**Background**
Owners of private pools up to about 15 m long want the floor, the walls and the waterline cleaned without having to vacuum by hand. We need a tracked robotic pool cleaner that runs from a poolside supply, scrubs as it travels and keeps the dirt on board. Most owners will lift it out and empty it alone.

**Goals**
- Clean floor, walls and waterline, and steer itself on all of them.
- Travel at 0.25 m/s or more, scrubbing ahead of and behind the tracks.
- Filter at least 15 m³/h with clean filters.
- Hold back leaves and particles from 40 µm up.
- Hold at least 3.5 litres of debris, up to 2 kg wet.
- Let the owner empty the debris without tools and without turning the machine over. A screwdriver should be enough to clear a jammed pump.

**Constraints**
- Size when closed: at most 500 mm long, 470 mm wide and 330 mm high.
- Mass: at most 12 kg without the floating cable.
- Existing supply: 24 V DC, 180 W, through an 18 m floating cable, four-core, 8 mm in diameter. A tug on the cable must not reach the electrical connection.
- Environment: chlorinated or salt water to 5 m depth, and strong sun at the poolside. Electrics to IP68.
- Lifting: one carrying point for 250 N, which covers the machine with water still in it. That water must run out within 10 s.
- Safety: a 12 mm test finger must not reach moving pump parts, even with the owner's access open.
- Volume: 30,000 a year.
- Cost: at most 300 euros ex works, tooling apart.

## Design

**What the brief comes down to**

Three cases size the machine:
- **On the wall** it must carry its own weight in water by friction alone.
- **At 5 m** the electrics see 1,000 × 9.81 × 5 = 49 kPa.
- **At the pool's edge** one hand lifts 10.7 kg of machine and about 14 litres of water: 24.7 × 9.81 = 242 N, so the 250 N case governs.

**Design decisions**

1. **Basket beside the pump, not on top of it.** The sealed motors, pump and outlet elbow reach 282 mm above the floor. A basket on top would have 48 mm left under the 330 mm limit, lid included. So the basket stands at one end and the motor unit at the other. A bag under the belly would also fit, but the owner would have to turn the machine over. The basket lifts out through a top lid instead, and gets four filter panels with 2 × (204 + 104) × 130 mm = 800 cm² of window.

2. **Holding on to a wall.** Water enters a 160 × 30 mm slot, crosses the filters and leaves through two grilles in the lid, so the jet pushes the tracks onto the surface. At 15 m³/h the slot sees 0.00417 / 0.0048 = 0.87 m/s. Its lip sits 9 mm above the floor. I estimate 12.5 N of press from jet and suction, and 7 N of weight in water, so tracks and brushes together need a friction of 7 / 12.5 = 0.56 to hold still. Climbing at full speed against about 4 N of drag takes 11 / 12.5 = 0.88. A foam float of about 0.9 litres makes this possible. Without its 8 N of net lift, holding still would take 1.2. A bulkhead round basket and pump keeps the suction from drawing past the lid.

3. **Two drive motors, no steering jet.** One motor for both tracks would be cheaper, but a diverter would have to steer with the same jet that holds the machine on the wall. Each track gets its own 24 V, 20 W gear motor, and the machine turns by track speed.

4. **Brushes driven by the wheels.** Separate brush motors would fit within 12 kg, but the cost aim rules out more motors, shaft seals and motor drivers. Each brush half takes its drive from a ring gear inside a track wheel. The fins run at about 2.7 times travel speed at the handle end and about twice at the hinge end. They reach 1 mm past the stretched track's tread, so the floor bends them and they scrub. One acetal pinion, used six times, serves drives and brushes from a single part design.

5. **Drive torque.**
   - Travel: 7 N of weight and about 4 N of drag, shared by two wheels of 67 mm radius, need 0.37 N m each.
   - Brushes: weight and jet press with about 20 N in all. If the brushes bore all of it, a friction of one would mean 5 N per brush half, or 0.225 N m. Through ratios of 4 and 2.9 this adds 1.55 N m.
   - Total: 1.9 N m, plus friction in bushes, seals and track that is still to be measured, against 3.2 N m rated and 6 N m at the current limit.
   - Speed: 200 rpm through 72:18 teeth gives 50 rpm, or 0.35 m/s.
   - Teeth: 0.9 N m on a 13.5 mm radius is 67 N. With module 1.5, a 12 mm face and a form factor of 0.31, bending stress is 12 MPa, and about 23 MPa at the current limit.

   The pinion runs in its own bush in the hull, so little of the tooth load reaches the motor unit's shaft. The wet wheels and pinions run on plain HDPE bushes, which can't rust.

6. **One dry case for everything electric.** Three separate canisters would need cables and glands between them. One glass-filled PBT case holds both gear motors, the pump motor and the board. The gear motors' inner ends are 62 mm apart, and the 57 mm pump motor hangs between them.
   - The cover closes on a 3.5 mm O-ring in a 2.8 mm groove (20% squeeze), with ten screws. Depth presses it shut.
   - Each output shaft has two 6801 bearings and two lip seals. An Oldham coupling takes up the offset between the steel motor carrier and the moulded case.
   - The motors lose about 40 W. Through 4 mm of PBT over roughly 0.12 m² that costs some 5 K, so a metal case would gain little and would corrode in salt water. The air between motors and wall costs far more; the temperatures of windings and board are to be worked out before release.

7. **Keeping fingers out of the pump.** An 80 W motor drives an 80 mm three-bladed impeller at 2,800 rpm (293 rad/s × 0.27 N m = 79 W), with 1 mm nominal tip gap. Eighteen guard fingers below leave gaps of about 10 mm. Three rings in the elbow leave 10 mm or less above, in the middle too, where a 13 mm hole would let the 12 mm test finger through. They stay in place when the lid is open.

   With the elbow off, a switch keeps the pump off. The elbow has an arm with a coated magnet, which lies over a Hall switch in the dry tower under the cable's socket. The magnet's core, 5 mm across and 2 mm thick, is 5 mm above the switch and 3.4 mm to its side: 1.2 T × 39 / 4π × (2 × 5² − 3.4²) / 6.05⁵ = 0.018 T, and the switch closes by 0.006 T. With the elbow 15 mm up, 0.0009 T is left and the switch is open, while the gap over the shroud is only 6 mm.

8. **One path for the lift.** The handle is a ribbed ASA channel on arms of the side rails. Load passes from rails to bezels to hull. As a plain channel 22 mm high on a 240 mm span it sees 250 × 240 / 4 = 15 N m, about 20 MPa. Twelve floor slots of 20 × 25 mm are covered from below by four rubber flaps, which suction holds shut. Two flaps sit toward the end that hangs lowest.

9. **Materials for sun and chlorine.** Outer covers are ASA. Hull and clear lid are PC, basket parts PP, and wet metal is 316 or A4 stainless, apart from the springs in the bought seals and the elbow's magnet, which relies on its plastic coat.

**Making it at 30,000 a year**

- Nearly all rigid parts are injection moulded, with draft, cored bosses and 2 to 4 mm main walls. Machining them, or fabricating the hull, would miss the cost aim.
- Thread-forming 3.5 mm screws go straight into cored holes, so there are no inserts.
- Only the case's bearing and seal seats are bored after moulding.
- Output shafts are turned, milled and ground. The motor carrier, wheel retainers and flap strip are stamped. Coupling hubs are die-cast zinc. Flat rubber flaps are die-cut.
- Bought: motors, bearings, seals, O-rings, connector, grommet, magnet, Hall switch, pins, screws, mesh and pleated filter medium.

**Cable and wiring**

The floating cable enters through a split grommet. A ribbed clamp grips it before its angled plug, so a tug goes into the motor unit's cover. The motor leads stay inside the case, and the leads from the cover have a loop so that it can lie beside the open case. The Hall switch's three thin wires run along with the supply lead. No wire crosses a moving joint.

**Order of assembly**

1. Fit bushes, guard bar, drain flaps and brushes to the hull.
2. Add end panel, side panels and bezels.
3. Build and leak-test the motor unit, lower it in and screw it down.
4. Add float, shroud and bulkhead, then the rim with its handle.
5. Fit impeller, elbow, plug, clamp and cowl.
6. Push in the pinions. Add wheels, retainers and keepers, stretch on the tracks, then fit the large wheels' caps and the track covers.
7. Pin on the lid and drop in the basket.

For service, three screws free the cowl and two more the elbow. The impeller is then open.

**Check against the brief**

The model doesn't yet have the changes that this list requires before release: it still has the open gaps round the intake collar, at the basket's door, between the covers and round the drive pinions, the ABS guard bar, and the lip seals on the pump's shaft.

- **Size:** met. 451 × 426 × 298 mm of 500 × 470 × 330 mm, over brushes, hub caps and handle, standing on unbent fins.
- **Mass:** met, 10.7 of 12 kg.
- **Speed:** 0.35 m/s at the motors' rated speed; to be tested in water.
- **Scrubbing at both ends:** met by layout, across about 320 mm between the tracks, less 23 mm in the middle. Whether later passes cover that strip and those under the tracks is to be tested.
- **Walls, waterline and steering:** to be tested. Tiles that give less than 0.56 wet friction will defeat it, and climbing at full speed needs 0.88. At the waterline every 0.1 litre that emerges adds 1 N of weight. If grip falls short, the float or the jet's press must grow before release.
- **Flow:** to be tested; I expect 16 m³/h.
- **Debris:** volume met, about 4 litres in the net against 3.5. The door and its latch are to be tested with 2 kg.
- **40 µm:** met by the medium, which is 30 µm, but missed at the joints. The slip fit round the intake collar (about 0.5 mm) and the 0.1 mm gap at the basket's door let a little water past with coarser particles in it. How much is to be tested. A rubber lip round the collar and a gasket on the door must close these gaps before release; the lip's drag on the basket, the gasket's squeeze and a latch that holds against it are to be worked out. The filter snaps are formed by slides in the mould, since openings for it in the frames' flanges would leave slots of 0.3 mm. Unfiltered water also enters through the 0.3 mm joints between the covers and the 22 mm holes round the drive pinions' 15 mm hexagons, which must be sealed too.
- **Emptying and pump access:** met; lid, basket and door open by hand, the pump with five screws.
- **Supply:** to be tested. Normal running takes 4 + 2 × 1.3 = 6.6 A of 7.5 A plus a little for the electronics, but the voltage lost in 18 m of cable eats into that margin; the buyer must state the cores' section, so that the loss can be worked out. With both drives at their limit it would be 9 A, so the processor must slow the pump.
- **Cable tug:** to be tested.
- **IP68 at 5 m:** missed at the pump's shaft; the rest is to be tested. The pump's lip seals are the weak spot, since this type is usually held to about 0.2 bar near 3,000 rpm and 5 m brings 0.49 bar, which two in series can't be relied on to share. A face seal rated for that pressure and speed, which stays shut when the impeller is lifted out, must replace them before release; its height, friction and price are to be worked out.
- **Water and sun:** to be tested, above all the PC round its screws and the acetal pinions, which chlorine attacks. The guard bar is ABS, which sun embrittles; it must become ASA.
- **250 N lift:** not yet shown. Bending in the handle takes 20 MPa of ASA's yield of about 45 MPa when cool; heat from the sun, repeated lifts, the twist from its bow and the screwed joints are to be worked out and tested.
- **Draining:** to be tested. The two lower flaps alone pass about 0.6 × 0.003 × 1.4 = 2.5 litres/s, or 6 s.
- **Test finger:** met by layout. The gaps are about 10 mm, in the middle of the elbow too. With the elbow off, nothing covers the impeller, but the switch keeps the pump off until the elbow is back; that the switch does so is to be tested.
- **Cost:** not costed; quotes must settle the 300 euros before release. Wheel-driven brushes, the shared pinion, plain bushes and direct screws serve it.

Track tension comes only from fixed centres and 0.6% stretch. A track that has crept is replaced, not adjusted. How long the TPE holds its stretch is to be tested; if teeth skip, it needs cords or a tensioner.

design.py (build123d, millimetres) builds the pieces and their assembly, and ends with product, the parts list, where each made piece names the folder of its shop programs. Its other words: bodies: what moves as one, the first standing still; joins: how the copies of a body hold; joints: a tree, each at 0 in the pose drawn; stops: copies that meet at the end of a range; couples: gears, screws, belts and cables; rolls: how it runs on the floor; springs: their two ends; cables: drawn only; order: each copy with the way it comes from, and how far; show: about six seconds of the product at work; set: formed after fitting; comes_out: pulls right out; along: threaded on before the wire is fixed; limbs: a latch, tab or flap that bends as part of its piece; carries: the load of its use; yearly: how many are made in a year; spec: the ratings, loads, sizes and flows of such a product; drives: what moves each axis; tools: tool points with their payload. Part 1 of 4:

FILE: design.py
from functools import cache
from math import acos, atan2, copysign, cos, degrees, hypot, pi, radians, sin, sqrt, tan

from build123d import *


# x runs across, y along the travel (lid hinge at -y, handle at +y), z up from the tracks' tread.
WALL = 3.5  # hull and covers
THIN = 3  # lid, basket and small mouldings
DRAFT = 0.6
GAP = 0.3  # between neighbouring covers
SIDES = (1, -1)
PILOT, CLEAR, BOSS = 2.9, 3.9, 7.6  # for thread-forming screws of 3.5 mm
PIN_D, PIN_LENGTH, PIN_RIDGES, PIN_TIGHT, PIN_FREE = 4, 12, 4.2, 4, 4.3  # ISO 8745 grooved pins and their holes
HEADED_PIN_LENGTH = 16  # ISO 8746
PEG_D, PEG_HOLE, STAKE_D, STAKE_HEIGHT = 4, 4.2, 6.4, 1.5  # pegs that are staked with a hot punch

# Tracks and wheels. Heights of these pieces count outward from the hull's side plate.
PLATE_X, PLATE_T = 168, 2.8
WHEELBASE, BIG_Y = 325, 165
TRACK_TEETH, TRACK_RIBS, BIG_TEETH, SMALL_TEETH = 100, 50, 43, 23
BIG_PITCH_R = 67
SMALL_PITCH_R = BIG_PITCH_R * SMALL_TEETH / BIG_TEETH
BAND, TREAD = 1.35, 4.2  # from the track's pitch line to its faces, and to its ribs and teeth
TRACK_FROM, TRACK_TO, TRACK_LIP = 3, 41.5, 2.7
RIB_WIDTH, TRACK_STRETCH = 4.4, 1  # the wheels' teeth stretch the track outward by this much
RIM_END, RIM_FLANGE, RIM_WALL, WEB_FROM, WEB_TO = 38, 2.2, 2.2, 29, 32
CAP_FACE, CAP_DOME, CAP_GROOVE_R = 42, 3, 22.4
CAP_HOLDS, CAP_PEG_R, CAP_PEG_Z = 4, 13, 33  # arms on a large cap and pegs on a small one
CAP_ARM_R, CAP_ARM_T, CAP_ARM_W, CAP_HOOK_Z, CAP_BARB = 22.1, 1.8, 8.6, 25, 0.6
SMALL_Y, BIG_Z, SMALL_Z = BIG_Y - WHEELBASE, BIG_PITCH_R + TREAD, SMALL_PITCH_R + TREAD
SPAN = hypot(WHEELBASE, BIG_Z - SMALL_Z)
WEDGE = degrees(atan2(BIG_Z - SMALL_Z, WHEELBASE))
LOOP = 2 * WHEELBASE + BIG_PITCH_R * radians(180 + 2 * WEDGE) + SMALL_PITCH_R * radians(180 - 2 * WEDGE)
COVER_ARMS, COVER_ARM_W, COVER_ARM_IN = (-105, -240), 12, 16  # along the wheels' centre line, width, depth inside the track
COVER_BARB_Z = -PLATE_T - 1
COVER_POSTS = (-85, -250)

# Wet gears and their bushes
MODULE, PINION_TEETH, BIG_RING_TEETH, SMALL_RING_TEETH, BACKLASH = 1.5, 18, 72, 28, 0.35
GEAR_FROM, GEAR_TO = 15, 27
BUSH_BORE, BUSH_SEAT, BUSH_LENGTH, BUSH_FLANGE_D, BUSH_FLANGE, JOURNAL = 20.2, 24, 13, 28, 1.5, 20
HUB_FROM = BUSH_FLANGE + 1
HUB_MIDDLE = (HUB_FROM + WEB_TO) / 2
HEX_AF, HEX_FROM, HEX_TO = 15, -32.5, -3
STUB_END, RETAINER_D, RETAINER_T = 34, 27, 1.5
SMALL_STUB_END, SMALL_STUB_R, SMALL_STUB_BORE_R = 27.5, 27.8, 25.5  # the hollow stub for a small wheel's bush
IDLER_FROM, IDLER_TO, IDLER_PLAY, IDLER_KEY_W, IDLER_KEY_TO = 2.5, 28.8, 0.15, 4, 7  # that bush, and the key that stops it turning
IDLER_GRIP = 0.1  # the stub swells the bush's radius by this much
KEEPER_AT, KEEPER_SEAT, KEEPER_POST_D, KEEPER_BODY_D = 44.5, 33, 8.8, 17  # a small wheel's keeper: from the wheel's axis, and its post
BIG_MESH = MODULE * (BIG_RING_TEETH - PINION_TEETH) / 2
SMALL_MESH = MODULE * (SMALL_RING_TEETH - PINION_TEETH) / 2
DRIVE_ANGLE = 150
DRIVE_Y, DRIVE_Z = BIG_Y + BIG_MESH * cos(radians(DRIVE_ANGLE)), BIG_Z + BIG_MESH * sin(radians(DRIVE_ANGLE))

# Brushes
BRUSH_R, FIN_ROWS, FIN_T, FIN_SLIT = 45, 16, 2, 1.4
BRUSH_PRESS = 2  # the soft fins and rings reach this far past the unstretched tread; the floor bends them back, so that they scrub
BRUSH_Z = BRUSH_R - BRUSH_PRESS
NEAR_BRUSH_Y = SMALL_Y - sqrt(SMALL_MESH**2 - (BRUSH_Z - SMALL_Z) ** 2)
FAR_BRUSH_Y = BIG_Y + sqrt(BIG_MESH**2 - (BIG_Z - BRUSH_Z) ** 2)
CORE_FROM, CORE_TO, CORE_R0, CORE_R1, CORE_FLANGE_R, CORE_KEYS = 4.5, 163.5, 27.2, 25.6, 30, 4
SLEEVE_FROM, SLEEVE_TO, SLEEVE_WALL, SLEEVE_GRIP = CORE_FROM + THIN, 162, 2.8, 0.6
RING_FROM, RING_WIDTH, RING_BORE = 100, 21, 57.6
FIN_SLITS = ((33, 55, 77, 141), (22, 44, 66, 88, 134, 148))  # rows take turns
DISC_R, DISC_WIDTH, FOOT_SCREW_X, FOOT_REACH = 31.5, 8, 10, 66
TUNNEL_R = BRUSH_R + 3

# Hull. Rows: z, half width of the end's recess, half widths at both ends, y of the near corners, their bow, y of the far corners
FLOOR_Z = 18
TUB_ROWS = ((FLOOR_Z, 108, 137, 150, -106, 8, 172), (200, 94, 156, 160, -154, 15, 178))
TUB_RECESS = 3
PLAN = ((0, -171, 1000), (167.5, -154, 24), (167.5, 181, 14), (0, 209, 500), (-167.5, 181, 14), (-167.5, -154, 24))
RIM_LINE = ((-220, 225.5), (86, 122), (160, 136.5), (260, 136.5))
BAND_LINE = ((-220, 208), (62, 112.5), (160, 122), (260, 122))
SILL_FROM, SILL_TO, SILL_X, SILL_DROP = -131, 50, 120, 8
PLATE_WEBS, PLATE_RIB_IN, PLATE_RIB_T, PLATE_RIB_HEIGHTS, PLATE_RING_R = (-87, -20, 30, 100), 10.3, 2.4, (2.5, 11, 24), 55
INTAKE_Y, INTAKE_W, INTAKE_L, INTAKE_LIP_Z, BASKET_SEAT_Z = -38, 160, 30, SILL_DROP, 40
DRAIN_X, DRAIN_PITCH, DRAIN_W, DRAIN_FROM, DRAIN_TO, DRAIN_LAP = 65, 23, 20, 8, 33, 5  # three slots under each flap, measured from its screws
DRAIN_ROWS = ((14, 0), (-66, 180))  # y of the screws and the flaps' turn: amidships, and at the hinge end, which hangs lowest from the handle
FLOOR_RIB_X, FLOOR_RIB_Y, FLOOR_RIB_Z = (-102, -28, 28, 102), (52, 118), 33
TAB_X, TAB_T, TAB_W = 153.5, 3, 14  # inside, for the panels' screws
PANEL_SCREWS = ((-70, 190), (25, 157), (125, 148))
PILLAR_SCREWS = ((169, 164), (169, 178))
END_SCREW_X, END_SCREW_Y, END_SCREW_Z = 70, 179, 148
DECK_SCREW_X, DECK_SCREW_Y, DECK_SEAT_Z = 62, -151.5, 211
BULKHEAD_Z, BULKHEAD_HALF, LEDGE_T, LEDGE_X = DECK_SEAT_Z - THIN, 147, 2.6, 143
BULKHEAD_STEP_Y, BULKHEAD_END = -135.8, (186.5, 215.5)  # where it widens under the deck; y at the pillars and in the middle
GUARD_PEG_X, GUARD_PEG_Y = 155, -127

# Upper body. SEAM parts each rail from its bezel.
SEAM = ((-149, 178, 20), (-109, 268, 45), (15, 287, 500), (110, 282, 300), (181, 282, 14), (180, 250, 200), (162, 90, 15), (-140, 90, 15))
RAIL_RISE, RAIL_INNER_X, RAIL_OUTER_X, RAIL_INNER_R, RAIL_OUTER_R, RAIL_DATUM_Z = 13, 143.5, 167.4, 5, 13.5, 220
RAIL_END_Z, RAIL_SKIRT_Z, RAIL_SKIRT_Y = 266, 215, 64
RAIL_VENTS = (34, 118)
KNEE_ROWS = ((-2, -149.5, 161.5), (1.5, -142.6, 164.3), (6, -138, 165.8), (15, -131.6, 166.2))  # height over the deck, y of the front, x of the outer side
BEZEL_WIDTH, BEZEL_BACK_X, PILLAR_BACK_Y = 12, 148.3, 176
BEZEL_SCREWS = ((-117, 235), (-20, 274.5), (130, 276), (160, 276))
DECK_Z, DECK_R, BAY_Y, BAY_X = 233, 8, -134, 141
FLANK_X, FLANK_EDGE_X = 166.3, 143
FLANK_ROWS = ((-140, 240, 160, 275), (-60, 231, 149, 277), (20, 223, 146, 272), (95, 218, 146, 260), (185, 216, 146, 240))  # y, crease z, shoulder x and z
INSERT = ((63, 184, 2), (125, 170, 200), (163, 167), (168, 210), (63, 212.5, 6))
INSERT_PEGS = ((78, 198), (150, 190))
END_ROWS = ((136.8, 180.2, 207), (190, 185, 216), (235, 190, 213))  # z, y at the pillars and in the middle
COWL_HALF, COWL_FOOT_Z, COWL_END_Z = 140.8, 212, 235.3  # it passes between the heads of the rails' screws
COWL_LINE = ((20, COWL_FOOT_Z), (100, COWL_FOOT_Z), (130, COWL_END_Z), (260, COWL_END_Z))
COWL_ROWS = ((0, 80, 274, 259, 211), (60, 77, 268, 255, 207), (105, 71, 257, 249, 199.5), (146, 63, 245, 242, 191))  # x, y of the wall, z of the brow and of the roof, y of the end
COWL_SCREW_X, COWL_SCREW_Y, COWL_SEAT_Z, COWL_TAIL_Y, COWL_TAIL_Z = 136, 56, 218, 200.5, 228
GROMMET_X, GROMMET_Y, GROMMET_Z, GROMMET_HOLE, CABLE_D = 84, 160, 258, 25, 8
HANDLE_Z, HANDLE_HALF, HANDLE_GRIP_X, HANDLE_WIDTH = 270, 143.8, 99, 27
HANDLE_ROWS = ((0, 211, 292), (50, 206, 291.5), (100, 189, 290.5), (146, 165, 289))  # x, y of the near edge, z of the top
HANDLE_SCREWS = ((120, 194), (134, 186))
ARM_FLOOR, ARM_ROOT_X, ARM_TOP_Z = ((111, 185, 3), (146, 166), (146, 191), (117, 208, 3)), 146, 282  # each rail's arm for the handle, a channel
ARM_WEBS, ARM_TIP_X, ARM_WEB_W = ((185.7, 170.5), (201.7, 184.6)), 117, 3.8  # y of its webs at the tip and at the root
HANDLE_BRACES = (0, 17, 34, 46, 63, 80, 97, 113)  # x where the zigzag of ribs in the handle meets its walls
HANDLE_BASE_SCREW = (40, 221.3)

# Lid, as it stands open. Rows: z, half width, y of the face in the middle and at the sides
HINGE_Y, HINGE_Z, HINGE_X, LID_SWING, LID_STOP_Y = -151, 239, 123.5, 90, -171
LID_ROWS = ((226, 128, -187, -177), (255, 132, -197, -186), (290, 137, -203, -191), (350, 139.5, -203, -191), (430, 137, -201, -189), (485, 131, -197, -186))
LID_FOOT_Z, LID_SKIRT_Y, LID_SKIRT_TOP, LID_TOP_HALF = 236.5, -159, 436, 129.3
LID_TOP = ((-150, 458), (0, 477, 1000), (150, 458))
LID_EAR_R, LID_EAR_ROOT = 5.4, ((-160, 253), (-186, 256))  # round the hinge pin, and the upper edge that runs into the panel
LID_BOSSES, LID_BOSS_Y = ((79, 390), (-79, 390), (22.5, 282), (-22.5, 282)), -184
LID_RIB = ((124, 291), (130, 431, 9), (-130, 431, 9), (-124, 291))
LID_ARCH_HALF, LID_ARCH_Z, LID_ARCH_RISE, LID_ARCH_Y = 34, 258, 4.5, -190  # the arched rib between the grilles
GRILLE = ((26, 241, 2), (118, 242.5, 5), (125, 280, 4), (56, 275, 8))
GRILLE_LUG, GRILLE_BLIND_X, LOUVRES, LOUVRE_PITCH = (76, 290), 44, 4, 6.4
DUCT = ((55, 439), (50, 405, 40), (100, 345, 90), (116, 290, 60), (118, 247), (32, 247), (40, 325, 40), (0, 368, 5))
DUCT_LUGS = (((52, 398), (86, 399, 7), (88, 381, 7), (66, 368)), ((14, 274, 6), (38, 272), (38, 292), (14, 290, 6)))
DUCT_ROOF_Y, DUCT_PLATE_Y, DUCT_WALL = -189, -164.5, 2
DUCT_GUSSETS, DUCT_GUSSET_Y = ((74, 396.5, 21, 45), (81, 383, 48, 42)), -192.5  # x and z on an upper lug, degrees downward, length; their crests
DUCT_END = ((42, 243, 3), (118, 243, 3), (115, 303, 3), (35, 303, 3), (35, 272, 6), (42, 258, 6))  # the chamber that closes on the lid round a grille
MOUTH_FROM, MOUTH_HALF, MOUTH_ROOF_Y, MOUTH_COLLAR = 416, 49, -192, 6  # the duct's mouth flares to the size of the elbow's

# Latch. The bar swings on two pins; when its free edge is lifted, its hooks leave the keepers on the cowl.
BAR_TOP, BAR_BACK_Y, BAR_GAP, BAR_SWING = ((-150, 485), (0, 508, 800), (150, 485)), -164, 3, 12
BAR_ROWS = ((432, 135.5, -203.5, -191), (510, 129, -197, -185.5))  # as the lid's
BAR_BACK = ((72, -181.6), (48, -188), (38, -193))  # its back follows the cowl, and leaves room for fingers in the middle
BAR_CHEEK_X, BAR_CHEEK_Y, BAR_CHEEK_TOP, BAR_CHEEK_R, PIVOT_Y, PIVOT_Z = 127.5, -157, 488.5, 6, -178, 449
HOOK_X, HOOK_T, HOOK_FRONT_Y, HOOK_FACE_Y, HOOK_ROOT_Z, HOOK_TIP_Z = 118.5, 4, -184.3, -146, 451, 445
HOOK_BACK = ((-134, 455), (-160, 462), (-165.5, 488))
SPRING_X, SPRING_WIRE, SPRING_R, SPRING_PITCH, SPRING_TURNS, SPRING_LEG = 127, 0.8, 2.9, 0.85, 3, 10  # torsion spring on the right pin; it shuts the bar
SPRING_SPREAD, SPRING_PRELOAD, SPRING_RIB_Z = 37.5, 35, 456  # degrees between its legs and further when free; foot of the rib that it presses
CATCH_FROM_X, CATCH_TO_X, CATCH_FRONT_Y, STEP_X, STEP_END_Y, SLOT_END_Y = 112, 129.5, 50.5, 115, 103, 80  # the cowl's keepers and the steps behind them
CATCH_Y, CATCH_Z = HINGE_Y + HOOK_ROOT_Z - HINGE_Z - 1, HINGE_Z + HINGE_Y - HOOK_FACE_Y + 0.3 + THIN  # a keeper's edge and its top

# Motor unit
CASE_FLOOR_Z, CASE_TOP_Z, CASE_WALL = 36, 150, 4
CASE = ((-116.5, 68, 22), (116.5, 68, 22), (116.5, 160, 22), (-116.5, 160, 22))
CASE_FLANGE, CASE_FLANGE_T, CASE_BOSS_DEEP, CASE_GUSSET_T, CASE_GUSSET_Z = ((-122, 55, 20), (122, 55, 20), (122, 173, 20), (-122, 173, 20)), 4, 13, 3, 112
CASE_FOOT_X, CASE_FOOT_Y = 127, (87, 105)
CASE_END_SCREW, CASE_LUG_DEEP = (124.5, 118), 8.5
UNIT_SHIFT = 70  # the unit moves this far toward the basket on its way out
CASE_SCREWS = (*((x, y) for x in (-92, -31, 31, 92) for y in (60, 168)), *((s * CASE_END_SCREW[0], CASE_END_SCREW[1]) for s in SIDES))
CORD, GROOVE_W, GROOVE_DEEP, GROOVE_LIP = 3.5, 4.6, 2.8, 2  # the O-ring is stretched 1.5% round the lip
BEARING_X, BEARING_BORE, BEARING_D, BEARING_W, BEARING_SHOULDER_D = 113.5, 12, 21, 5, 18.5  # a pair of 6801 bearings
DRIVE_SEAL_D, DRIVE_SEAL_W, PUMP_SEAL_D, PUMP_SEAL_W = 24, 5, 22, 7  # DIN 3760 seals
DRIVE_SEAL_X = BEARING_X + 2 * BEARING_W + 0.5
TOWER_X = DRIVE_SEAL_X + 2 * DRIVE_SEAL_W + 0.5
OUTPUT_D, OUTPUT_END_D, OUTPUT_FLATS, OUTPUT_FROM, OUTPUT_STEP, OUTPUT_TO = 15, 10, 8, 108, 135, 146
OUTPUT_SHOULDER = BEARING_X + 2 * BEARING_W
OUTPUT_EDGE, OUTPUT_LEAD = 0.5, (1, 1.8)  # chamfers, and the lead-in for the seals
COUPLING_D, COUPLING_X, COUPLING_HUB, COUPLING_DISC = 22, 97.3, 5.5, 8.3  # Oldham coupling: diameter, start, lengths of hub and disc
DOG_W, DOG_HIGH, TONGUE_W, TONGUE_HIGH, COUPLING_PLAY = 5, 3, 4, 3.5, 0.2  # the hub's dogs and the output shaft's tongue
SHAFT_D, SHAFT_FLAT = 8, 3  # motor shafts, and their flats from the axis
GEARMOTOR_D, GEARMOTOR_LENGTH, GEARMOTOR_PCD, GEARMOTOR_SHAFT, MOTOR_BOSS_D = 42, 64, 35, 10.5, 25
PUMP_Y, PUMP_FACE_Z, PUMP_MOTOR_D, PUMP_MOTOR_LENGTH = 106, 146, 57, 75
PUMP_FLANGE_T, PUMP_HOLE_PITCH, PUMP_PILOT_D, PUMP_PILOT = 5, 47.14, 38.1, 1.6  # NEMA 23
PUMP_SCREWS = tuple((a * PUMP_HOLE_PITCH / 2, PUMP_Y + b * PUMP_HOLE_PITCH / 2) for a in SIDES for b in SIDES)
CARRIER_Z, CARRIER_T, CARRIER_X, CARRIER_Y0, CARRIER_Y1, CARRIER_BEND_R = 66, 2.5, 95, 77, 140.5, 2.5
CARRIER_SCREWS = tuple((x, y) for x in (-82, 82) for y in (85, 101))
CARRIER_NOTCH_X, CARRIER_NOTCH_Y, CARRIER_PILOT = 72, 109, (0, 126, 10)  # the notch leaves the board's plugs open from above
BOARD_Z, BOARD_T, BOARD_W, BOARD_L, BOARD_Y = 47.5, 1.6, 146, 58, 105
BOARD_PLUGS = {"J1": (61, -10), "J2": (44, -11), "J3": (-42, -11), "J4": (-59, -6), "J5": (-57, -16)}  # supply, gear motors, pump and its sensors
BOARD_HOLES = tuple((x, y) for x in (-68, 68) for y in (-24, 24))
IMPELLER_Z, IMPELLER_D, IMPELLER_PITCH, BLADES, HUB_D, HUB_HEIGHT, TIP_GAP = 180, 80, 56, 3, 15, 20, 1
BLADE_STATIONS = (5, 13, 22, 31, 41)
SHROUD_Z, SHROUD_TOP_Z, SHROUD_POSTS = 178, 220, tuple((x, PUMP_Y + y) for x in (-57, 57) for y in (-24, 24))
GUARD_FINGERS, GUARD_FINGER_Z, GUARD_HUB_R, GUARD_RINGS, GUARD_RING_Z, VANE_Z = 18, 162, 6, (17.6, 29.2), 234, 229  # the rings leave 10 mm or less
OUTLET_Z, OUTLET_SCREW = 238, (44, 146)
OUTLET_ROWS = ((49.5, 52, 281), (72, 47.6, 275.5), (96, 45.6, 266.5), (124, 42.4, 256.5), (154, 27, 248))  # y, half width, z of the roof
SOCKET_X, SOCKET_Y, SOCKET_Z, SOCKET_HOLE, TURRET_D = GROMMET_X, 96, DECK_SEAT_Z, 16, 38
SWITCH_X, SWITCH_W, SWITCH_L, SWITCH_T = 70.9, 3.2, 6, 1.6  # Hall switch under the turret's roof; it keeps the pump off without the elbow
MAGNET_X, MAGNET_D, MAGNET_T = 67.5, 6, 3  # its magnet, in the elbow's arm
CABLE_Z, PLUG_REACH = 235, 24
CLAMP_Y, CLAMP_REACH, CLAMP_W, CLAMP_POST_Z, CLAMP_RIB_PITCH, CLAMP_BITE = 129, 10, 13, 226, 5, 0.7  # each rib bites this deep into the cable's jacket
CLAMP_SCREWS = tuple((SOCKET_X + s * CLAMP_REACH, CLAMP_Y) for s in SIDES)
CLAMP_SEAT_Z, CLAMP_TOP_Z = CLAMP_POST_Z + THIN, CABLE_Z + CABLE_D / 2 + THIN + 0.5
FLOAT_Z, FLOAT_HEIGHT, FLOAT_POSTS, FLOAT_DRAFT, FLOAT_EDGE_R = 160, 47.5, ((114, 92), (114, 140)), 1, 3
FLOAT_END, FLOAT_FROM_Y, FLOAT_BAY_X = ((0, 197, 600), (142, 172.5, 9)), 60, 104  # it follows the end panel, and is open toward the basket
FLOAT_BAY = ((FLOAT_BAY_X, FLOAT_FROM_Y, 9), (FLOAT_BAY_X, 137, 5), (66, 137, 9), (36, 161, 30))  # round the turret, the posts and the pump's inlet
FLOAT_LEG_X, FLOAT_LEG_Z, FLOAT_LEG_R, FLOAT_NOTCH_X, FLOAT_NOTCH_D = 123, 109, 5, 120, 26  # a leg beside each end of the case, notched for the cover's lug

# Filter basket
BASKET = ((-122, -106, 7), (122, -106, 7), (122, 33, 7), (-122, 33, 7))
BASKET_FOOT_Z, BASKET_TOP_Z, BASKET_LIFT = BASKET_SEAT_Z + THIN, 232.5, 270
NET_TOP_Z, NET_INSET, NET_FOOT_Z, DOOR_LIP = BASKET_TOP_Z + THIN, 13, BASKET_FOOT_Z + 0.4, 6  # the door and its lip close the net's foot
FILTER_Z, FILTER_HEIGHT, FILTER_LONG, FILTER_SHORT, FILTER_DEEP, PLEAT = 140, 130, 204, 104, 9, 8
FILTER_BARB, FILTER_BARB_W = 0.7, 12
BASKET_HATCH = ((-127.2, -109.5, 2), (127.2, -109.5, 2), (127.2, 44, 2), (-127.2, 44, 2))  # in the bulkhead; the basket's collar laps it
BASKET_COLLAR = ((-131, -113.5), (131, -113.5), (131, 48), (-131, 48))
BAIL_Z, BAIL_REACH, BAIL_W, BAIL_T, PIVOT_BOSS = 222, 137, 13, 6, 6
FRICTION_BORE, FRICTION_CORD, FRICTION_SEAT_D, FRICTION_SEAT_DEEP = 4, 2, 8.8, 1.6  # O-ring under each of the handle's legs, squeezed 20%, and its seat
DOOR_HINGE_Y, DOOR_HINGE_Z, DOOR_LATCH_Z, DOOR_LATCH_W, CHIMNEY_Z = 37, 50, 64, 44, 76
FLAP_T, FLAP_SCREW_X, FLAP_Y = 1.5, (-60, 0, 60), INTAKE_Y + INTAKE_L / 2 + 10
INTAKE_FLAP_T, STRIP_T, SEAT_BARS, SEAT_BAR_DEEP = 2, 1.5, (-42, 0, 42), 12  # the flap, its clamp strip, and the bars that it lies on
GUIDE_Y, GUIDE_T, GUIDE_X, GUIDE_SEAT_Z, GUIDE_TOP_Z = -98, 3, 126, 50, 76  # the basket's tongues and their slots in the hull


def plane(axis, at=0):
    """The plane across an axis. Its coordinates are (y, z), (x, z) or (x, y)."""
    return {"x": Plane.YZ.offset(at), "y": Plane.XZ.offset(-at), "z": Plane.XY.offset(at)}[axis]


def outline(corners, inset=0, on=Plane.XY):
    """A closed outline through corners (u, v) or (u, v, radius), moved inward by inset."""
    spots = [Vector(*c[:2]) for c in corners]
    ring = list(zip(spots[-1:] + spots, spots, spots[1:] + spots[:1], corners))
    hand = copysign(1, sum(p.cross(q).Z for _, p, q, _ in ring))
    bends = []
    for before, p, after, corner in ring:
        a, b = (p - before).normalized(), (after - p).normalized()
        turn = atan2(a.cross(b).Z, a.dot(b))
        p += Vector(-a.Y - b.Y, a.X + b.X) * (hand * inset / (1 + a.dot(b)))
        r = max(corner[2] - inset * copysign(1, turn * hand), 0.4) if corner[2:] and corner[2] else 0
        run = r * tan(abs(turn) / 2)
        bends.append([p - a * run, p + (b - a).normalized() * r * (1 / cos(turn / 2) - 1), p + b * run] if r else [p])
    bends = [[on.from_local_coords(p) for p in bend] for bend in bends]
    edges = []
    for bend, following in zip(bends, bends[1:] + bends[:1]):
        edges += [Edge.make_three_point_arc(*bend)] if len(bend) > 1 else []
        edges.append(Edge.make_line(bend[-1], following[0]))
    return Wire(edges)


def rect(u0, u1, v0, v1, r=0):
    return ((u0, v0, r), (u1, v0, r), (u1, v1, r), (u0, v1, r))


def both_sides(half):
    """Corners given for +u, followed by their mirror images."""
    return (*half, *((-c[0], *c[1:]) for c in reversed(half) if c[0]))


def prism(corners, axis, start, end, inset=0):
    on = plane(axis, start)
    return Solid.extrude(Face(outline(corners, inset, on)), plane(axis, end).origin - on.origin)


def stepped(corners, axis, *levels):
    """A straight loft of one outline through levels (place, inset)."""
    return Solid.make_loft([outline(corners, inset, plane(axis, at)) for at, inset in levels], ruled=True)


def lean(length, draft=DRAFT):
    return abs(length) * tan(radians(draft))


def tapered(corners, axis, start, end, inset=0, draft=DRAFT):
    """An extrusion with draft, which narrows from start to end."""
    return stepped(corners, axis, (start, inset), (end, inset + lean(end - start, draft)))


def rod(axis, u, v, start, end, d, draft=0):
    """A boss or hole along an axis; with draft it narrows from start to end."""
    on = plane(axis, start)
    way = plane(axis, end).origin - on.origin
    foot = Plane(on.from_local_coords((u, v)), z_dir=way)
    if draft:
        return Solid.make_cone(d / 2, d / 2 - lean(way.length, draft), way.length, foot)
    return Solid.make_cylinder(d / 2, way.length, foot)


def pilot(axis, u, v, mouth, floor):
    """The cored hole for a thread-forming screw."""
    return rod(axis, u, v, mouth, floor, PILOT, DRAFT)


def stake(axis, u, v, root, face, staked=True):
    """A peg from root through a wall, whose far face it grips with a head; before staking, the head's plastic lengthens the peg."""
    way = copysign(1, face - root)
    head = rod(axis, u, v, face, face + way * STAKE_HEIGHT, STAKE_D, 20)
    if staked:
        return rod(axis, u, v, root, face, PEG_D, DRAFT) + head
    return rod(axis, u, v, root, face + way * head.volume / (pi * (PEG_D / 2 - lean(face - root)) ** 2), PEG_D, DRAFT)


def box(x0, x1, y0, y1, z0, z1):
    return Solid.make_box(abs(x1 - x0), abs(y1 - y0), abs(z1 - z0), Plane((min(x0, x1), min(y0, y1), min(z0, z1))))


def turned(profile):
    """A body of revolution about z, from corners (r, z)."""
    return Solid.revolve(Face(outline(profile, on=Plane.XZ)), 360, Axis.Z)


def flipped(shape):
    return shape.mirror(Plane.YZ)


def paired(*shapes):
    return [*shapes, *map(flipped, shapes)]


def around(shape, count, first=0):
    return [shape.rotate(Axis.Z, first + 360 * k / count) for k in range(count)]


def along(line, u):
    """The height of a line of corners at u."""
    (u0, v0, *_), (u1, v1, *_) = next(pair for pair in zip(line, line[1:]) if u <= pair[1][0])
    return v0 + (v1 - v0) * (u - u0) / (u1 - u0)


def axle(side, y, z, angle=0):
    """Places a wheel-like piece on a side plate: its z points outward, its x at that angle from +y toward +z."""
    return Plane((side * PLATE_X, y, z), x_dir=(0, cos(radians(angle)), sin(radians(angle))), z_dir=(side, 0, 0)).location


def track_place(side):
    return axle(side, BIG_Y, BIG_Z, WEDGE)


def track_loop(offset, z=0):
    """The track's path round both wheels, offset outward from its pitch line. The large wheel is at the origin."""
    big, small, s, c = BIG_PITCH_R + offset, SMALL_PITCH_R + offset, sin(radians(WEDGE)), cos(radians(WEDGE))
    a, b = (Vector(-big * s, way * big * c, z) for way in (-1, 1))
    d, e = (Vector(-SPAN - small * s, way * small * c, z) for way in (1, -1))
    return Wire([Edge.make_three_point_arc(a, (big, 0, z), b), Edge.make_line(b, d), Edge.make_three_point_arc(d, (-SPAN - small, 0, z), e), Edge.make_line(e, a)])


def track_body(*levels):
    return Solid.make_loft([track_loop(offset, z) for z, offset in levels], ruled=True)


def on_track(run):
    """The place on the pitch line that far round from the large end; its x points outward."""
    if run > LOOP / 2:
        far = on_track(LOOP - run)
        return Pos(far.position.X, -far.position.Y) * Rot(0, 0, -far.orientation.Z)
    past = run - BIG_PITCH_R * radians(90 + WEDGE)
    if past < 0:
        return Rot(0, 0, degrees(run / BIG_PITCH_R)) * Pos(BIG_PITCH_R, 0)
    if past < WHEELBASE:
        return Rot(0, 0, 90 + WEDGE) * Pos(BIG_PITCH_R, past)
    return Pos(-SPAN, 0) * Rot(0, 0, 90 + WEDGE + degrees((past - WHEELBASE) / SMALL_PITCH_R)) * Pos(SMALL_PITCH_R, 0)


def gear_outline(teeth, z, tip, root, thinner):
    """Involute teeth at 20 degrees, one of them on +x. With a negative thinner it is the hollow of a ring gear."""
    pitch = MODULE * teeth / 2
    base = pitch * cos(radians(20))
    roll = lambda r: tan(acos(min(base / r, 1))) - acos(min(base / r, 1))
    half = lambda r: (pi * MODULE / 2 - thinner) / (2 * pitch) + roll(pitch) - roll(r)
    low = max(base, root)
    flank = (low, (low + tip) / 2, tip)
    edges = []
    for k in range(teeth):
        spot = lambda r, way, n=k: Vector(r * cos(2 * pi * n / teeth + way * half(r)), r * sin(2 * pi * n / teeth + way * half(r)), z)
        edges += [Edge.make_three_point_arc(*(spot(r, -1) for r in flank)), Edge.make_line(spot(tip, -1), spot(tip, 1)), Edge.make_three_point_arc(*(spot(r, 1) for r in flank[::-1]))]
        floor = [spot(low, 1), *([spot(root, 1), spot(root, -1, k + 1)] if root < low else []), spot(low, -1, k + 1)]
        edges += [Edge.make_line(p, q) for p, q in zip(floor, floor[1:])]
    return Wire(edges)


def hexagon(across):
    return [(across / sqrt(3) * cos(k * pi / 3), across / sqrt(3) * sin(k * pi / 3)) for k in range(6)]


# ---------------------------------------------------------------- tracks, wheels and brushes


def make_track():
    lip, width = TRACK_TO - TRACK_LIP, TRACK_TO - TRACK_FROM
    teeth_end = RIM_END - RIM_FLANGE - 0.4
    half = LOOP / TRACK_RIBS / 2 - RIB_WIDTH / 2
    with BuildPart() as track:
        add(track_body((TRACK_FROM, TREAD - lean(width)), (TRACK_TO - 2, TREAD), (TRACK_TO, TREAD - 2)))
        # tread pockets, open toward the hull and rounded at the outer edge
        pockets = []
        for k in range(TRACK_RIBS):
            place = on_track(LOOP * (k + 0.5) / TRACK_RIBS)
            shape = ((-half - 0.4, TRACK_FROM - 1), (half + 0.4, TRACK_FROM - 1), (half, lip - 0.6, 4), (-half, lip - 0.6, 4))
            pockets.append(place * stepped(shape, "x", (-2, 1), (TREAD + 1, -0.6)))
        add(pockets, mode=Mode.SUBTRACT)
        add(track_body((TRACK_FROM, BAND - lean(width)), (lip, BAND)))
        add(track_body((TRACK_FROM - 1, -BAND + lean(width)), (lip, -BAND)), mode=Mode.SUBTRACT)
        add(track_body((lip - 1, -TREAD), (TRACK_TO + 1, -TREAD)), mode=Mode.SUBTRACT)
        # inner teeth; the wheels' flanges run between their ends and the lip
        tooth = tapered(((-TREAD, -1.3), (-0.6, -2.8), (-0.6, 2.8), (-TREAD, 1.3)), "z", teeth_end, TRACK_FROM + 0.5)
        add([on_track(LOOP * k / TRACK_TEETH) * tooth for k in range(TRACK_TEETH)])
    return track.part


def rim_radii(pitch_r):
    """Tips and roots of a wheel's teeth, and the bore of its rim."""
    return pitch_r - BAND + TRACK_STRETCH, pitch_r - TREAD - 0.3, pitch_r - TREAD - 0.3 - RIM_WALL


def sprocket(pitch_r, teeth, ring_teeth, first):
    """What both wheels share: a toothed rim with its flange, a web, and a ring gear."""
    tip, root, bore = rim_radii(pitch_r)
    flange, ring_r = RIM_END - RIM_FLANGE, MODULE * ring_teeth / 2
    with BuildPart() as wheel:
        with BuildSketch(Plane.XZ):
            Polygon((bore + 0.8, TRACK_FROM), (root - 0.38, TRACK_FROM), (root, flange), (tip, flange), (tip, RIM_END), (bore + 0.1, RIM_END),
                    (bore, WEB_TO), (0, WEB_TO), (0, WEB_FROM), (bore + 0.14, WEB_FROM), (bore + 0.5, TRACK_FROM + 0.6), align=None)
        revolve(axis=Axis.Z)
        tooth = tapered(((root - 0.9, -1.9), (tip, -1.1), (tip, 1.1), (root - 0.9, 1.9)), "z", flange, TRACK_FROM + 0.5)
        add(around(tooth, teeth, first + 180 / teeth))
        add(rod("z", 0, 0, WEB_FROM, GEAR_FROM, 2 * (ring_r + 1.25 * MODULE + RIM_WALL), DRAFT))
        add(Solid.make_loft([gear_outline(ring_teeth, z, ring_r + 1.25 * MODULE + wider, ring_r - 0.75 * MODULE + wider, -BACKLASH / 2 - 2.2 * wider)
                             for z, wider in ((GEAR_FROM, lean(WEB_FROM - GEAR_FROM)), (WEB_FROM, 0))], ruled=True), mode=Mode.SUBTRACT)
    return wheel.part


def make_large_wheel():
    seat = BUSH_SEAT / 2
    with BuildPart() as wheel:
        add(sprocket(BIG_PITCH_R, BIG_TEETH, BIG_RING_TEETH, 0))
        add(rod("z", 0, 0, WEB_FROM, HUB_FROM, BUSH_SEAT + 6.4, DRAFT))
        add(around(tapered(rect(17, 57, -1, 1), "z", WEB_TO - 0.5, WEB_TO + 4), 8, 22.5))
        half = CAP_ARM_W / 2 + 0.2  # windows for the cap's arms, each with a keeper behind the web
        add(around(tapered(rect(CAP_ARM_R, CAP_ARM_R + 2, -half, half), "z", WEB_FROM, CAP_HOOK_Z), CAP_HOLDS))
        add(around(box(CAP_ARM_R - CAP_ARM_T - 1, CAP_ARM_R, -half, half, WEB_FROM, WEB_TO), CAP_HOLDS), mode=Mode.SUBTRACT)
        with BuildSketch(Plane.XZ):  # a seat for a bush at each end
            Polygon((0, HUB_FROM), (seat + 0.5, HUB_FROM), (seat, HUB_FROM + 0.5), (seat - lean(HUB_MIDDLE - HUB_FROM), HUB_MIDDLE), (seat, WEB_TO - 0.5), (seat + 0.5, WEB_TO), (0, WEB_TO), align=None)
        revolve(axis=Axis.Z, mode=Mode.SUBTRACT)
    return wheel.part


def peg_seats(d):
    """Where the heads of the small cap's pegs lie sunk in the wheel's web."""
    return around(rod("z", CAP_PEG_R, 0, WEB_FROM, CAP_PEG_Z, d, DRAFT), CAP_HOLDS)


def make_small_wheel():
    """Its rim's bore runs on a bush round the hull's hollow stub, through which the brush's pinion passes."""
    with BuildPart() as wheel:
        add(sprocket(SMALL_PITCH_R, SMALL_TEETH, SMALL_RING_TEETH, 180))
        add(around(tapered(rect(4, 22, -1, 1), "z", WEB_TO - 0.5, WEB_TO + 4), 4, 45))
        add(around(rod("z", CAP_PEG_R, 0, WEB_TO, CAP_FACE - THIN, STAKE_D + 3.4, DRAFT), CAP_HOLDS))  # bosses for the cap
        add(peg_seats(STAKE_D + 0.4) + around(rod("z", CAP_PEG_R, 0, CAP_FACE - THIN, CAP_PEG_Z, PEG_HOLE, DRAFT), CAP_HOLDS), mode=Mode.SUBTRACT)
    return wheel.part


def idler_key(play=0):
    """The lug at the foot of the stub, on its side toward the large wheel."""
    return tapered(rect(SMALL_STUB_R - 1.5, SMALL_STUB_R + 1.1 + 10 * play, -IDLER_KEY_W / 2, IDLER_KEY_W / 2), "z", 0, IDLER_KEY_TO + play, -play)


def make_idler_bush():
    """The wearing sleeve of a small wheel. It is pressed onto the stub and keyed there, and its end takes the thrust of the wheel's web."""
    bore = lambda z: SMALL_STUB_R - IDLER_GRIP - lean(z)
    journal = lambda z: rim_radii(SMALL_PITCH_R)[2] + 0.14 - IDLER_PLAY - IDLER_GRIP + lean(WEB_FROM - z, 0.8)
    with BuildPart() as bush:
        with BuildSketch(Plane.XZ):
            Polygon((bore(IDLER_FROM) + 0.4, IDLER_FROM), (journal(IDLER_FROM), IDLER_FROM), (journal(IDLER_TO - 0.4), IDLER_TO - 0.4), (journal(IDLER_TO) - 0.4, IDLER_TO),
                    (bore(IDLER_TO), IDLER_TO), (bore(IDLER_FROM + 0.4), IDLER_FROM + 0.4), align=None)
        revolve(axis=Axis.Z)
        add(idler_key(0.15), mode=Mode.SUBTRACT)
    return bush.part


def make_idler_keeper():
    """A cup on a post of the side plate, whose brim laps the small wheel's flange and keeps the wheel on."""
    post, body, brim, seat, under = KEEPER_POST_D / 2 - lean(KEEPER_SEAT), KEEPER_BODY_D / 2, RETAINER_D / 2, KEEPER_SEAT, RIM_END + 0.2
    with BuildPart() as keeper:
        with BuildSketch(Plane.XZ):
            Polygon((CLEAR / 2, seat), (post + 0.08, seat), (post + 0.14, seat - 2.5), (post + 0.6, seat - 3), (post + 2.3, seat - 3), (post + 2.4, seat), (body - 0.1, seat), (body, under),
                    (brim, under), (brim, under + RETAINER_T), (body - 2.5, under + RETAINER_T), (body - 2.6, seat + THIN), (CLEAR / 2, seat + THIN), align=None)
        revolve(axis=Axis.Z)
    return keeper.part


def cap_edge(pitch_r):
    return rim_radii(pitch_r)[2] + 0.9


def cap_skirt(pitch_r):
    """The section of a hub cap's skirt, which centres it in the wheel's rim."""
    bore, edge = rim_radii(pitch_r)[2], cap_edge(pitch_r)
    return ((edge - 0.05, CAP_FACE - 0.8), (edge, RIM_END + 1.2), (edge - 0.05, RIM_END), (bore - 0.1, RIM_END),
            (bore - 0.15, WEB_TO + 2.3), (bore - 0.7, WEB_TO + 1.5), (bore - 2.2, WEB_TO + 1.5), (bore - 2.4, CAP_FACE - THIN))


def cap_arm_way(start):
    """The room outside one of the large cap's arms, through which the mould reaches over its barb."""
    return box(start, 100, 0.4 - CAP_ARM_W / 2, CAP_ARM_W / 2 - 0.4, CAP_HOOK_Z - 0.9, RIM_END)


def make_large_cap():
    skirt = cap_skirt(BIG_PITCH_R)
    edge, crown = cap_edge(BIG_PITCH_R), CAP_FACE + CAP_DOME
    with BuildPart() as cap:
        with BuildSketch(Plane.XZ):
            with BuildLine():
                Polyline((edge - 8, CAP_FACE + 1.5), (edge - 0.8, CAP_FACE), *skirt, (edge - 8, CAP_FACE + 1.5 - THIN))
                TangentArc((0, crown), (edge - 8, CAP_FACE + 1.5), tangent=(1, 0))
                TangentArc((0, crown - THIN), (edge - 8, CAP_FACE + 1.5 - THIN), tangent=(1, 0))
                Line((0, crown), (0, crown - THIN))
            make_face()
        revolve(axis=Axis.Z)
        add(around(cap_arm_way(CAP_ARM_R), CAP_HOLDS), mode=Mode.SUBTRACT)
        # springy arms hook behind the web; their barbs' backs slope at 45 degrees, so that the cap can be prised off
        r, z, half, top = CAP_ARM_R, CAP_HOOK_Z, CAP_ARM_W / 2, crown - THIN / 2 - 0.5
        arm = tapered(rect(r - CAP_ARM_T, r + 0.05, -half, half), "z", top, z - 3.5)
        barb = prism(((r - 0.5, z + 0.45), (r + CAP_BARB, z - CAP_BARB - 0.05), (r + CAP_BARB, z - 1.1), (r - 0.5, z - 3.5)), "y", 0.6 - half, half - 0.6)
        add(around(arm + barb + tapered(rect(r - 1, r + CAP_BARB + 0.3, 0.2 - half, half - 0.2), "z", top, RIM_END), CAP_HOLDS))
    return cap.part


def make_small_cap(staked=True):
    """Staked to its wheel, which comes off with it once the track cover is off."""
    skirt = cap_skirt(SMALL_PITCH_R)
    groove = [(CAP_GROOVE_R - 0.6, CAP_FACE), (CAP_GROOVE_R - 0.4, CAP_FACE - 0.7), (CAP_GROOVE_R + 0.4, CAP_FACE - 0.7), (CAP_GROOVE_R + 0.6, CAP_FACE)]
    with BuildPart() as cap:
        with BuildSketch(Plane.XZ):
            Polygon((0, CAP_FACE - THIN), (0, CAP_FACE), *groove, (cap_edge(SMALL_PITCH_R) - 0.8, CAP_FACE), *skirt, align=None)
        revolve(axis=Axis.Z)
        add(around(stake("z", CAP_PEG_R, 0, CAP_FACE - THIN, CAP_PEG_Z, staked), CAP_HOLDS))
    return cap.part


def cover_arm_places():
    """Where the track cover's four snap arms stand; x points toward the track."""
    return [Rot(0, 0, way * (90 + WEDGE)) * Pos(BIG_PITCH_R - COVER_ARM_IN, -way * at) for at in COVER_ARMS for way in SIDES]


def cover_skin(t):
    edge = -TREAD - 0.8
    return track_body((RIM_END + 0.5 - t, edge - t), (CAP_FACE - 1.8 - 0.7 * t, edge - 0.1 - t), (CAP_FACE + 0.8 - t, edge - 7 - 0.2 * t))


def make_track_cover():
    big, small = (cap_edge(r) + 0.8 for r in (BIG_PITCH_R, SMALL_PITCH_R))
    barb = COVER_BARB_Z
    with BuildPart() as cover:
        add(cover_skin(0))
        add(cover_skin(THIN), mode=Mode.SUBTRACT)
        add([rod("z", 0, 0, CAP_FACE + 2, 0, 2 * big + 0.2, 1), rod("z", -SPAN, 0, CAP_FACE + 2, 0, 2 * small + 0.2, 1)], mode=Mode.SUBTRACT)
        add([box(-21, 80, -80, 80, 0, 50), box(-SPAN - 50, -SPAN + 8, -80, 80, 0, 50)], mode=Mode.SUBTRACT)
        # arms that snap behind the side plate, and posts that bear on it
        arm = tapered(rect(-3, 0.5, -COVER_ARM_W / 2, COVER_ARM_W / 2), "z", CAP_FACE - 1, barb - 5)
        hook = stepped(((-1, barb), (0.95, barb), (0.95, barb - 1), (-1, barb - 6.5)), "y", (-5, 0), (5, 0)) & box(-2, 2, -6, 6, barb - 5, 0)
        root = prism(rect(-1, 1.3, -5.2, 5.2), "z", RIM_END, CAP_FACE - 1)
        add([place * (arm + hook + root) for place in cover_arm_places()])
        add([rod("z", at, 0, CAP_FACE - 1, 0, 16, DRAFT) for at in COVER_POSTS])
        add([rod("z", at, 0, 0, CAP_FACE + 0.8 - THIN, 12, DRAFT) for at in COVER_POSTS], mode=Mode.SUBTRACT)
    return cover.part


def make_bush():
    bore, seat, taper = BUSH_BORE / 2, BUSH_SEAT / 2 + 0.04, lean(BUSH_LENGTH + BUSH_FLANGE)
    with BuildPart() as bush:
        with BuildSketch(Plane.XZ):
            Polygon((bore + taper + 0.4, BUSH_FLANGE), (bore + taper, BUSH_FLANGE - 0.4), (bore, 0.3 - BUSH_LENGTH), (bore + 0.3, -BUSH_LENGTH), (seat - 0.6, -BUSH_LENGTH),
                    (seat - lean(BUSH_LENGTH - 1), 1 - BUSH_LENGTH), (seat, 0), (BUSH_FLANGE_D / 2, 0), (BUSH_FLANGE_D / 2, BUSH_FLANGE), align=None)
        revolve(axis=Axis.Z)
    return bush.part


def make_wheel_retainer():
    with BuildPart() as retainer:
        with BuildSketch():
            Circle(RETAINER_D / 2)
            Circle(CLEAR / 2, mode=Mode.SUBTRACT)
        extrude(amount=RETAINER_T)
    return retainer.part


def make_pinion():
    """One pinion serves everywhere: its flats take an output shaft, its hexagon turns a brush."""
    pitch_r, flats_end = MODULE * PINION_TEETH / 2, HEX_FROM + 11.5
    with BuildPart() as pinion:
        add(Solid.make_loft([gear_outline(PINION_TEETH, z, pitch_r + MODULE - less, pitch_r - 1.25 * MODULE - less, BACKLASH / 2 + 2.2 * less)
                             for z, less in ((GEAR_FROM, 0), (GEAR_TO, lean(GEAR_TO - GEAR_FROM)))], ruled=True))
        add(rod("z", 0, 0, GEAR_TO, WEB_FROM - 0.5, 20, 3))  # bears on the wheel's web
        with BuildSketch(Plane.XZ):
            Polygon((0, GEAR_FROM), (JOURNAL / 2 + 0.1, GEAR_FROM), (JOURNAL / 2 - 0.1, HEX_TO + 0.8), (JOURNAL / 2 - 0.8, HEX_TO), (0, HEX_TO), align=None)
        revolve(axis=Axis.Z)
        add(stepped(hexagon(HEX_AF), "z", (HEX_TO, -0.15), (HEX_FROM + 0.8, 0.15), (HEX_FROM, 0.8)))
        add(rod("z", 0, 0, WEB_FROM, HEX_TO + 3, 16.2, DRAFT), mode=Mode.SUBTRACT)
        add(rod("z", 0, 0, HEX_TO + 3, flats_end, OUTPUT_END_D + 0.6, DRAFT), mode=Mode.SUBTRACT)
        add(rod("z", 0, 0, flats_end, HEX_FROM, OUTPUT_END_D + 0.3, DRAFT) & tapered(rect(-OUTPUT_FLATS / 2, OUTPUT_FLATS / 2, -9, 9), "z", flats_end, HEX_FROM, -0.15), mode=Mode.SUBTRACT)
        add(rod("z", 0, 0, HEX_FROM, HEX_FROM + 1.5, OUTPUT_END_D + 1.2, 45), mode=Mode.SUBTRACT)
    return pinion.part


def core_r(x):
    return CORE_R0 + (CORE_R1 - CORE_R0) * (x - CORE_FROM) / (CORE_TO - CORE_FROM)


def core_keys(play):
    """Ribs along the brush core that carry its sleeve round."""
    ends = ((SLEEVE_FROM - play, 1.7), (CORE_TO - 1 + play, 0.3))
    return around(Solid.make_loft([outline(rect(core_r(x) - 1, core_r(x) + 1.1 + play, -0.5 - w - play, 0.5 + w + play), on=plane("z", x)) for x, w in ends], ruled=True), CORE_KEYS, 180 / FIN_ROWS)


def make_brush_core():
    """Brush pieces run along z from the robot's middle plane."""
    socket = PLATE_X + HEX_FROM + 4
    with BuildPart() as core:
        with BuildSketch(Plane.XZ):
            Polygon((CORE_R0 - THIN + 0.6, CORE_FROM), (CORE_FLANGE_R, CORE_FROM), (CORE_FLANGE_R, SLEEVE_FROM), (core_r(SLEEVE_FROM), SLEEVE_FROM), (CORE_R1, CORE_TO - 0.8),
                    (CORE_R1 - 0.8, CORE_TO), (0, CORE_TO), (0, socket), (10.6, socket), (10.9, CORE_TO - THIN), (CORE_R1 - THIN, CORE_TO - THIN), (CORE_R0 - THIN, CORE_FROM + 0.6), align=None)
        revolve(axis=Axis.Z)
        add(core_keys(0))
        add(stepped(hexagon(HEX_AF), "z", (CORE_TO, -1), (CORE_TO - 0.8, -0.25), (socket, 0)), mode=Mode.SUBTRACT)
    return core.part


def make_brush_sleeve():
    with BuildPart() as sleeve:
        add(turned([(0, SLEEVE_FROM), (core_r(SLEEVE_FROM) + SLEEVE_WALL, SLEEVE_FROM), (core_r(SLEEVE_TO) + SLEEVE_WALL, SLEEVE_TO), (0, SLEEVE_TO)]))
        for row, slits in enumerate(FIN_SLITS):
            fin = box(CORE_R1, BRUSH_R - 0.01, -FIN_T / 2, FIN_T / 2, SLEEVE_FROM + 4, SLEEVE_TO - 1)
            fin -= [box(0, BRUSH_R, -2, 2, at - FIN_SLIT / 2, at + FIN_SLIT / 2) for at in slits]
            fin -= box(0, BRUSH_R, -2, 2, RING_FROM, RING_FROM + RING_WIDTH)
            add(around(fin, FIN_ROWS // 2, 360 * row / FIN_ROWS))
        add(turned([(0, SLEEVE_FROM), (core_r(SLEEVE_FROM) - SLEEVE_GRIP, SLEEVE_FROM), (core_r(SLEEVE_TO) - SLEEVE_GRIP, SLEEVE_TO), (0, SLEEVE_TO)]), mode=Mode.SUBTRACT)
        add(core_keys(0.1), mode=Mode.SUBTRACT)
    return sleeve.part


def make_climbing_ring():
    with BuildPart() as ring:
        with BuildSketch():
            Circle(BRUSH_R)
            Circle(RING_BORE / 2, mode=Mode.SUBTRACT)
        extrude(amount=RING_WIDTH)
    return ring.part


def tunnel(y, z, way):
    """The side view of the hull's tunnel over a brush at (y, z); the hull lies toward way."""
    return ((y - way * 90, z - BRUSH_R), (y + way * (TUNNEL_R + 1), z - BRUSH_R), (y + way * (TUNNEL_R - 0.6), z + TUNNEL_R, TUNNEL_R - 1), (y - way * 90, z + TUNNEL_R))

def make_brush_support():
    """The disc between two brush halves, about the x axis, with a journal for each and a foot under the hull at +y."""
    half, journal, seat = DISC_WIDTH / 2, CORE_R0 - THIN - 0.25, FLOOR_Z - BRUSH_Z
    with BuildPart() as support:
        with BuildSketch(Plane.XY):
            side = ((half, DISC_R - 1.2), (half, DISC_R - 2.6), (1.4, DISC_R - 2.7), (1.4, journal + 0.1), (half, journal), (half + 8, journal - 0.1), (half + 9, journal - 1), (half + 9, journal - 2.2), (1.2, journal - 2.4), (1.2, 0))
            add(Face(outline(both_sides(((0, DISC_R), (half - 1.2, DISC_R - 0.1), *side)))))
        revolve(axis=Axis.X)
        add(prism(((26, 8), (TUNNEL_R - 1, seat + 2), (TUNNEL_R - 1, seat - 1), (FOOT_REACH + 7, seat - 1), (FOOT_REACH + 7, seat - 5, 2), (40, seat - 9, 20), (12, -26)), "x", -1.6, 1.6))
        add(prism(((20, 21), (42, 28), (60, 28), (60, seat - 2), (24, seat - 2)), "x", -1.6, 1.6) & prism(tunnel(0, 0, 1), "x", -2, 2, 0.2))  # a knock goes through this fin into the tunnel's wall
        add([tapered(rect(TUNNEL_R + 2, FOOT_REACH + 8, seat - 3.2, seat), "x", 0, s * (FOOT_SCREW_X + 6)) for s in SIDES])
        for s in SIDES:  # slots for the two screws
            add([rod("z", s * FOOT_SCREW_X, FOOT_REACH, seat - 5, seat + 1, CLEAR), box(s * FOOT_SCREW_X, s * 20, FOOT_REACH - CLEAR / 2, FOOT_REACH + CLEAR / 2, seat - 5, seat + 1)], mode=Mode.SUBTRACT)
    return support.part


# ---------------------------------------------------------------- hull


def above(line, lift=0):
    """All that lies over a line of the side view."""
    return prism((*((y, z + lift) for y, z in line), (line[-1][0], 600), (line[0][0], 600)), "x", -260, 260)


def sill_z(y):
    return SMALL_Z + (SMALL_Z - SILL_DROP) / cos(radians(2 * WEDGE)) + (y - SMALL_Y) * tan(radians(2 * WEDGE))


def sill():
    """The ledge between the tub and the right side plate."""
    section = lambda lift: [(y, sill_z(y) + lift - drop) for y, drop in ((SILL_FROM, 0), (SILL_TO, 0), (SILL_TO, WALL), (SILL_FROM, WALL))]
    return Solid.make_loft([outline(section(lift), on=plane("x", x)) for x, lift in ((SILL_X, 0.6), (PLATE_X, 0.03))], ruled=True)


def guard_seat_z():
    return sill_z(GUARD_PEG_Y) - 2.5


def guard_hole():
    seat = guard_seat_z()
    return rod("z", GUARD_PEG_X, GUARD_PEG_Y, seat, seat + 4, PEG_HOLE) + rod("z", GUARD_PEG_X, GUARD_PEG_Y, seat - 3, seat, STAKE_D + 0.4)


@cache
def hull_skin(t):
    """The hull's outer form, t inside it: a tub that widens upward, a tunnel for each brush, and a band along the rim."""
    sections = []
    for (z, recess, near, far, y0, bow, y1), lift in zip(TUB_ROWS, (t, 0)):
        at_recess = y0 - bow * (1 - recess / near)
        half = ((0, y0 - bow + TUB_RECESS, 600), (recess - 7, at_recess + TUB_RECESS - 0.5, 6), (recess, at_recess, 6), (near, y0, 15 + 17 * (z > FLOOR_Z)), (far, y1, 16), (0, y1 + 22, 400))
        sections.append(outline(both_sides(half), t, plane("z", z + lift)))
    tub = Solid.make_loft(sections, ruled=True)
    for y, way in ((NEAR_BRUSH_Y, 1), (FAR_BRUSH_Y, -1)):
        tub -= prism(tunnel(y, BRUSH_Z, way), "x", -200, 200, -t)
    slant = [outline((*((y, z + t + rise) for y, z in BAND_LINE), (260, 400), (-220, 400)), on=plane("x", x)) for x, rise in ((-180, 4), (-100, 0), (100, 0), (180, 4))]
    return (tub + (tapered(PLAN, "z", 215, 100, t) & Solid.make_loft(slant, ruled=True))).solid()


def pinion_axes():
    return ((DRIVE_Y, DRIVE_Z), (NEAR_BRUSH_Y, BRUSH_Z), (FAR_BRUSH_Y, BRUSH_Z))


def plate_back():
    """All that lies outside the right side plate's inner face, which leans for draft."""
    return prism(((PLATE_X - PLATE_T, 0), (300, 0), (300, 300), (PLATE_X - PLATE_T - lean(300, 0.55), 300)), "y", -300, 300)


def hull_side_holes():
    """The holes that the right slide forms."""
    holes = [rod("x", y, z, PLATE_X + BUSH_LENGTH, PLATE_X - 4.5, BUSH_SEAT, DRAFT) for y, z in pinion_axes()]
    holes.append(rod("x", DRIVE_Y, DRIVE_Z, PLATE_X - 4.5, 145, JOURNAL + 2, DRAFT))
    holes += [track_place(1) * place * box(-3.9, 0.25, -COVER_ARM_W / 2 + 0.2, COVER_ARM_W / 2 - 0.2, -5, 1) for place in cover_arm_places()]
    return holes


def tab_holes():
    return [rod("x", y, z, TAB_X + 1, TAB_X - TAB_T - 1, CLEAR) for y, z in (*PANEL_SCREWS, *PILLAR_SCREWS)]


def end_tab_holes():
    return [rod("y", s * END_SCREW_X, END_SCREW_Z, END_SCREW_Y + 1, END_SCREW_Y - TAB_T - 1, CLEAR) for s in SIDES]


def drain_places():
    return [Pos(s * DRAIN_X, y) * Rot(0, 0, turn) for y, turn in DRAIN_ROWS for s in SIDES]


def drain_slots():
    slots = [tapered(rect(k * DRAIN_PITCH - DRAIN_W / 2, k * DRAIN_PITCH + DRAIN_W / 2, DRAIN_FROM, DRAIN_TO, 2), "z", FLOOR_Z - 1, FLOOR_Z + WALL + 1) for k in (-1, 0, 1)]
    return [place * slot for place in drain_places() for slot in slots]


def floor_screws():
    """Where screws come up through the floor: the brush supports' feet and the drain flaps."""
    feet = [(s * FOOT_SCREW_X, y) for s in SIDES for y in (NEAR_BRUSH_Y + FOOT_REACH, FAR_BRUSH_Y - FOOT_REACH)]
    return feet, [(s * (DRAIN_X + k * DRAIN_PITCH), y) for y, _ in DRAIN_ROWS for s in SIDES for k in SIDES]


def guide_ribs():
    """Two ribs on the right wall, between which the basket's tongue slides down onto a third."""
    slot, edge = GUIDE_T / 2 + 0.2 - lean(GUIDE_SEAT_Z - FLOOR_Z), BASKET[1][0] - basket_inset(FLOOR_Z) + GAP
    cheeks = [tapered(rect(edge, PLATE_X, GUIDE_Y + s * slot, GUIDE_Y + s * (slot + 3)), "z", FLOOR_Z, GUIDE_TOP_Z) for s in SIDES]
    return [*cheeks, tapered(rect(edge + 2, edge + 5, GUIDE_Y - 3, GUIDE_Y + 3), "z", FLOOR_Z, GUIDE_SEAT_Z)]
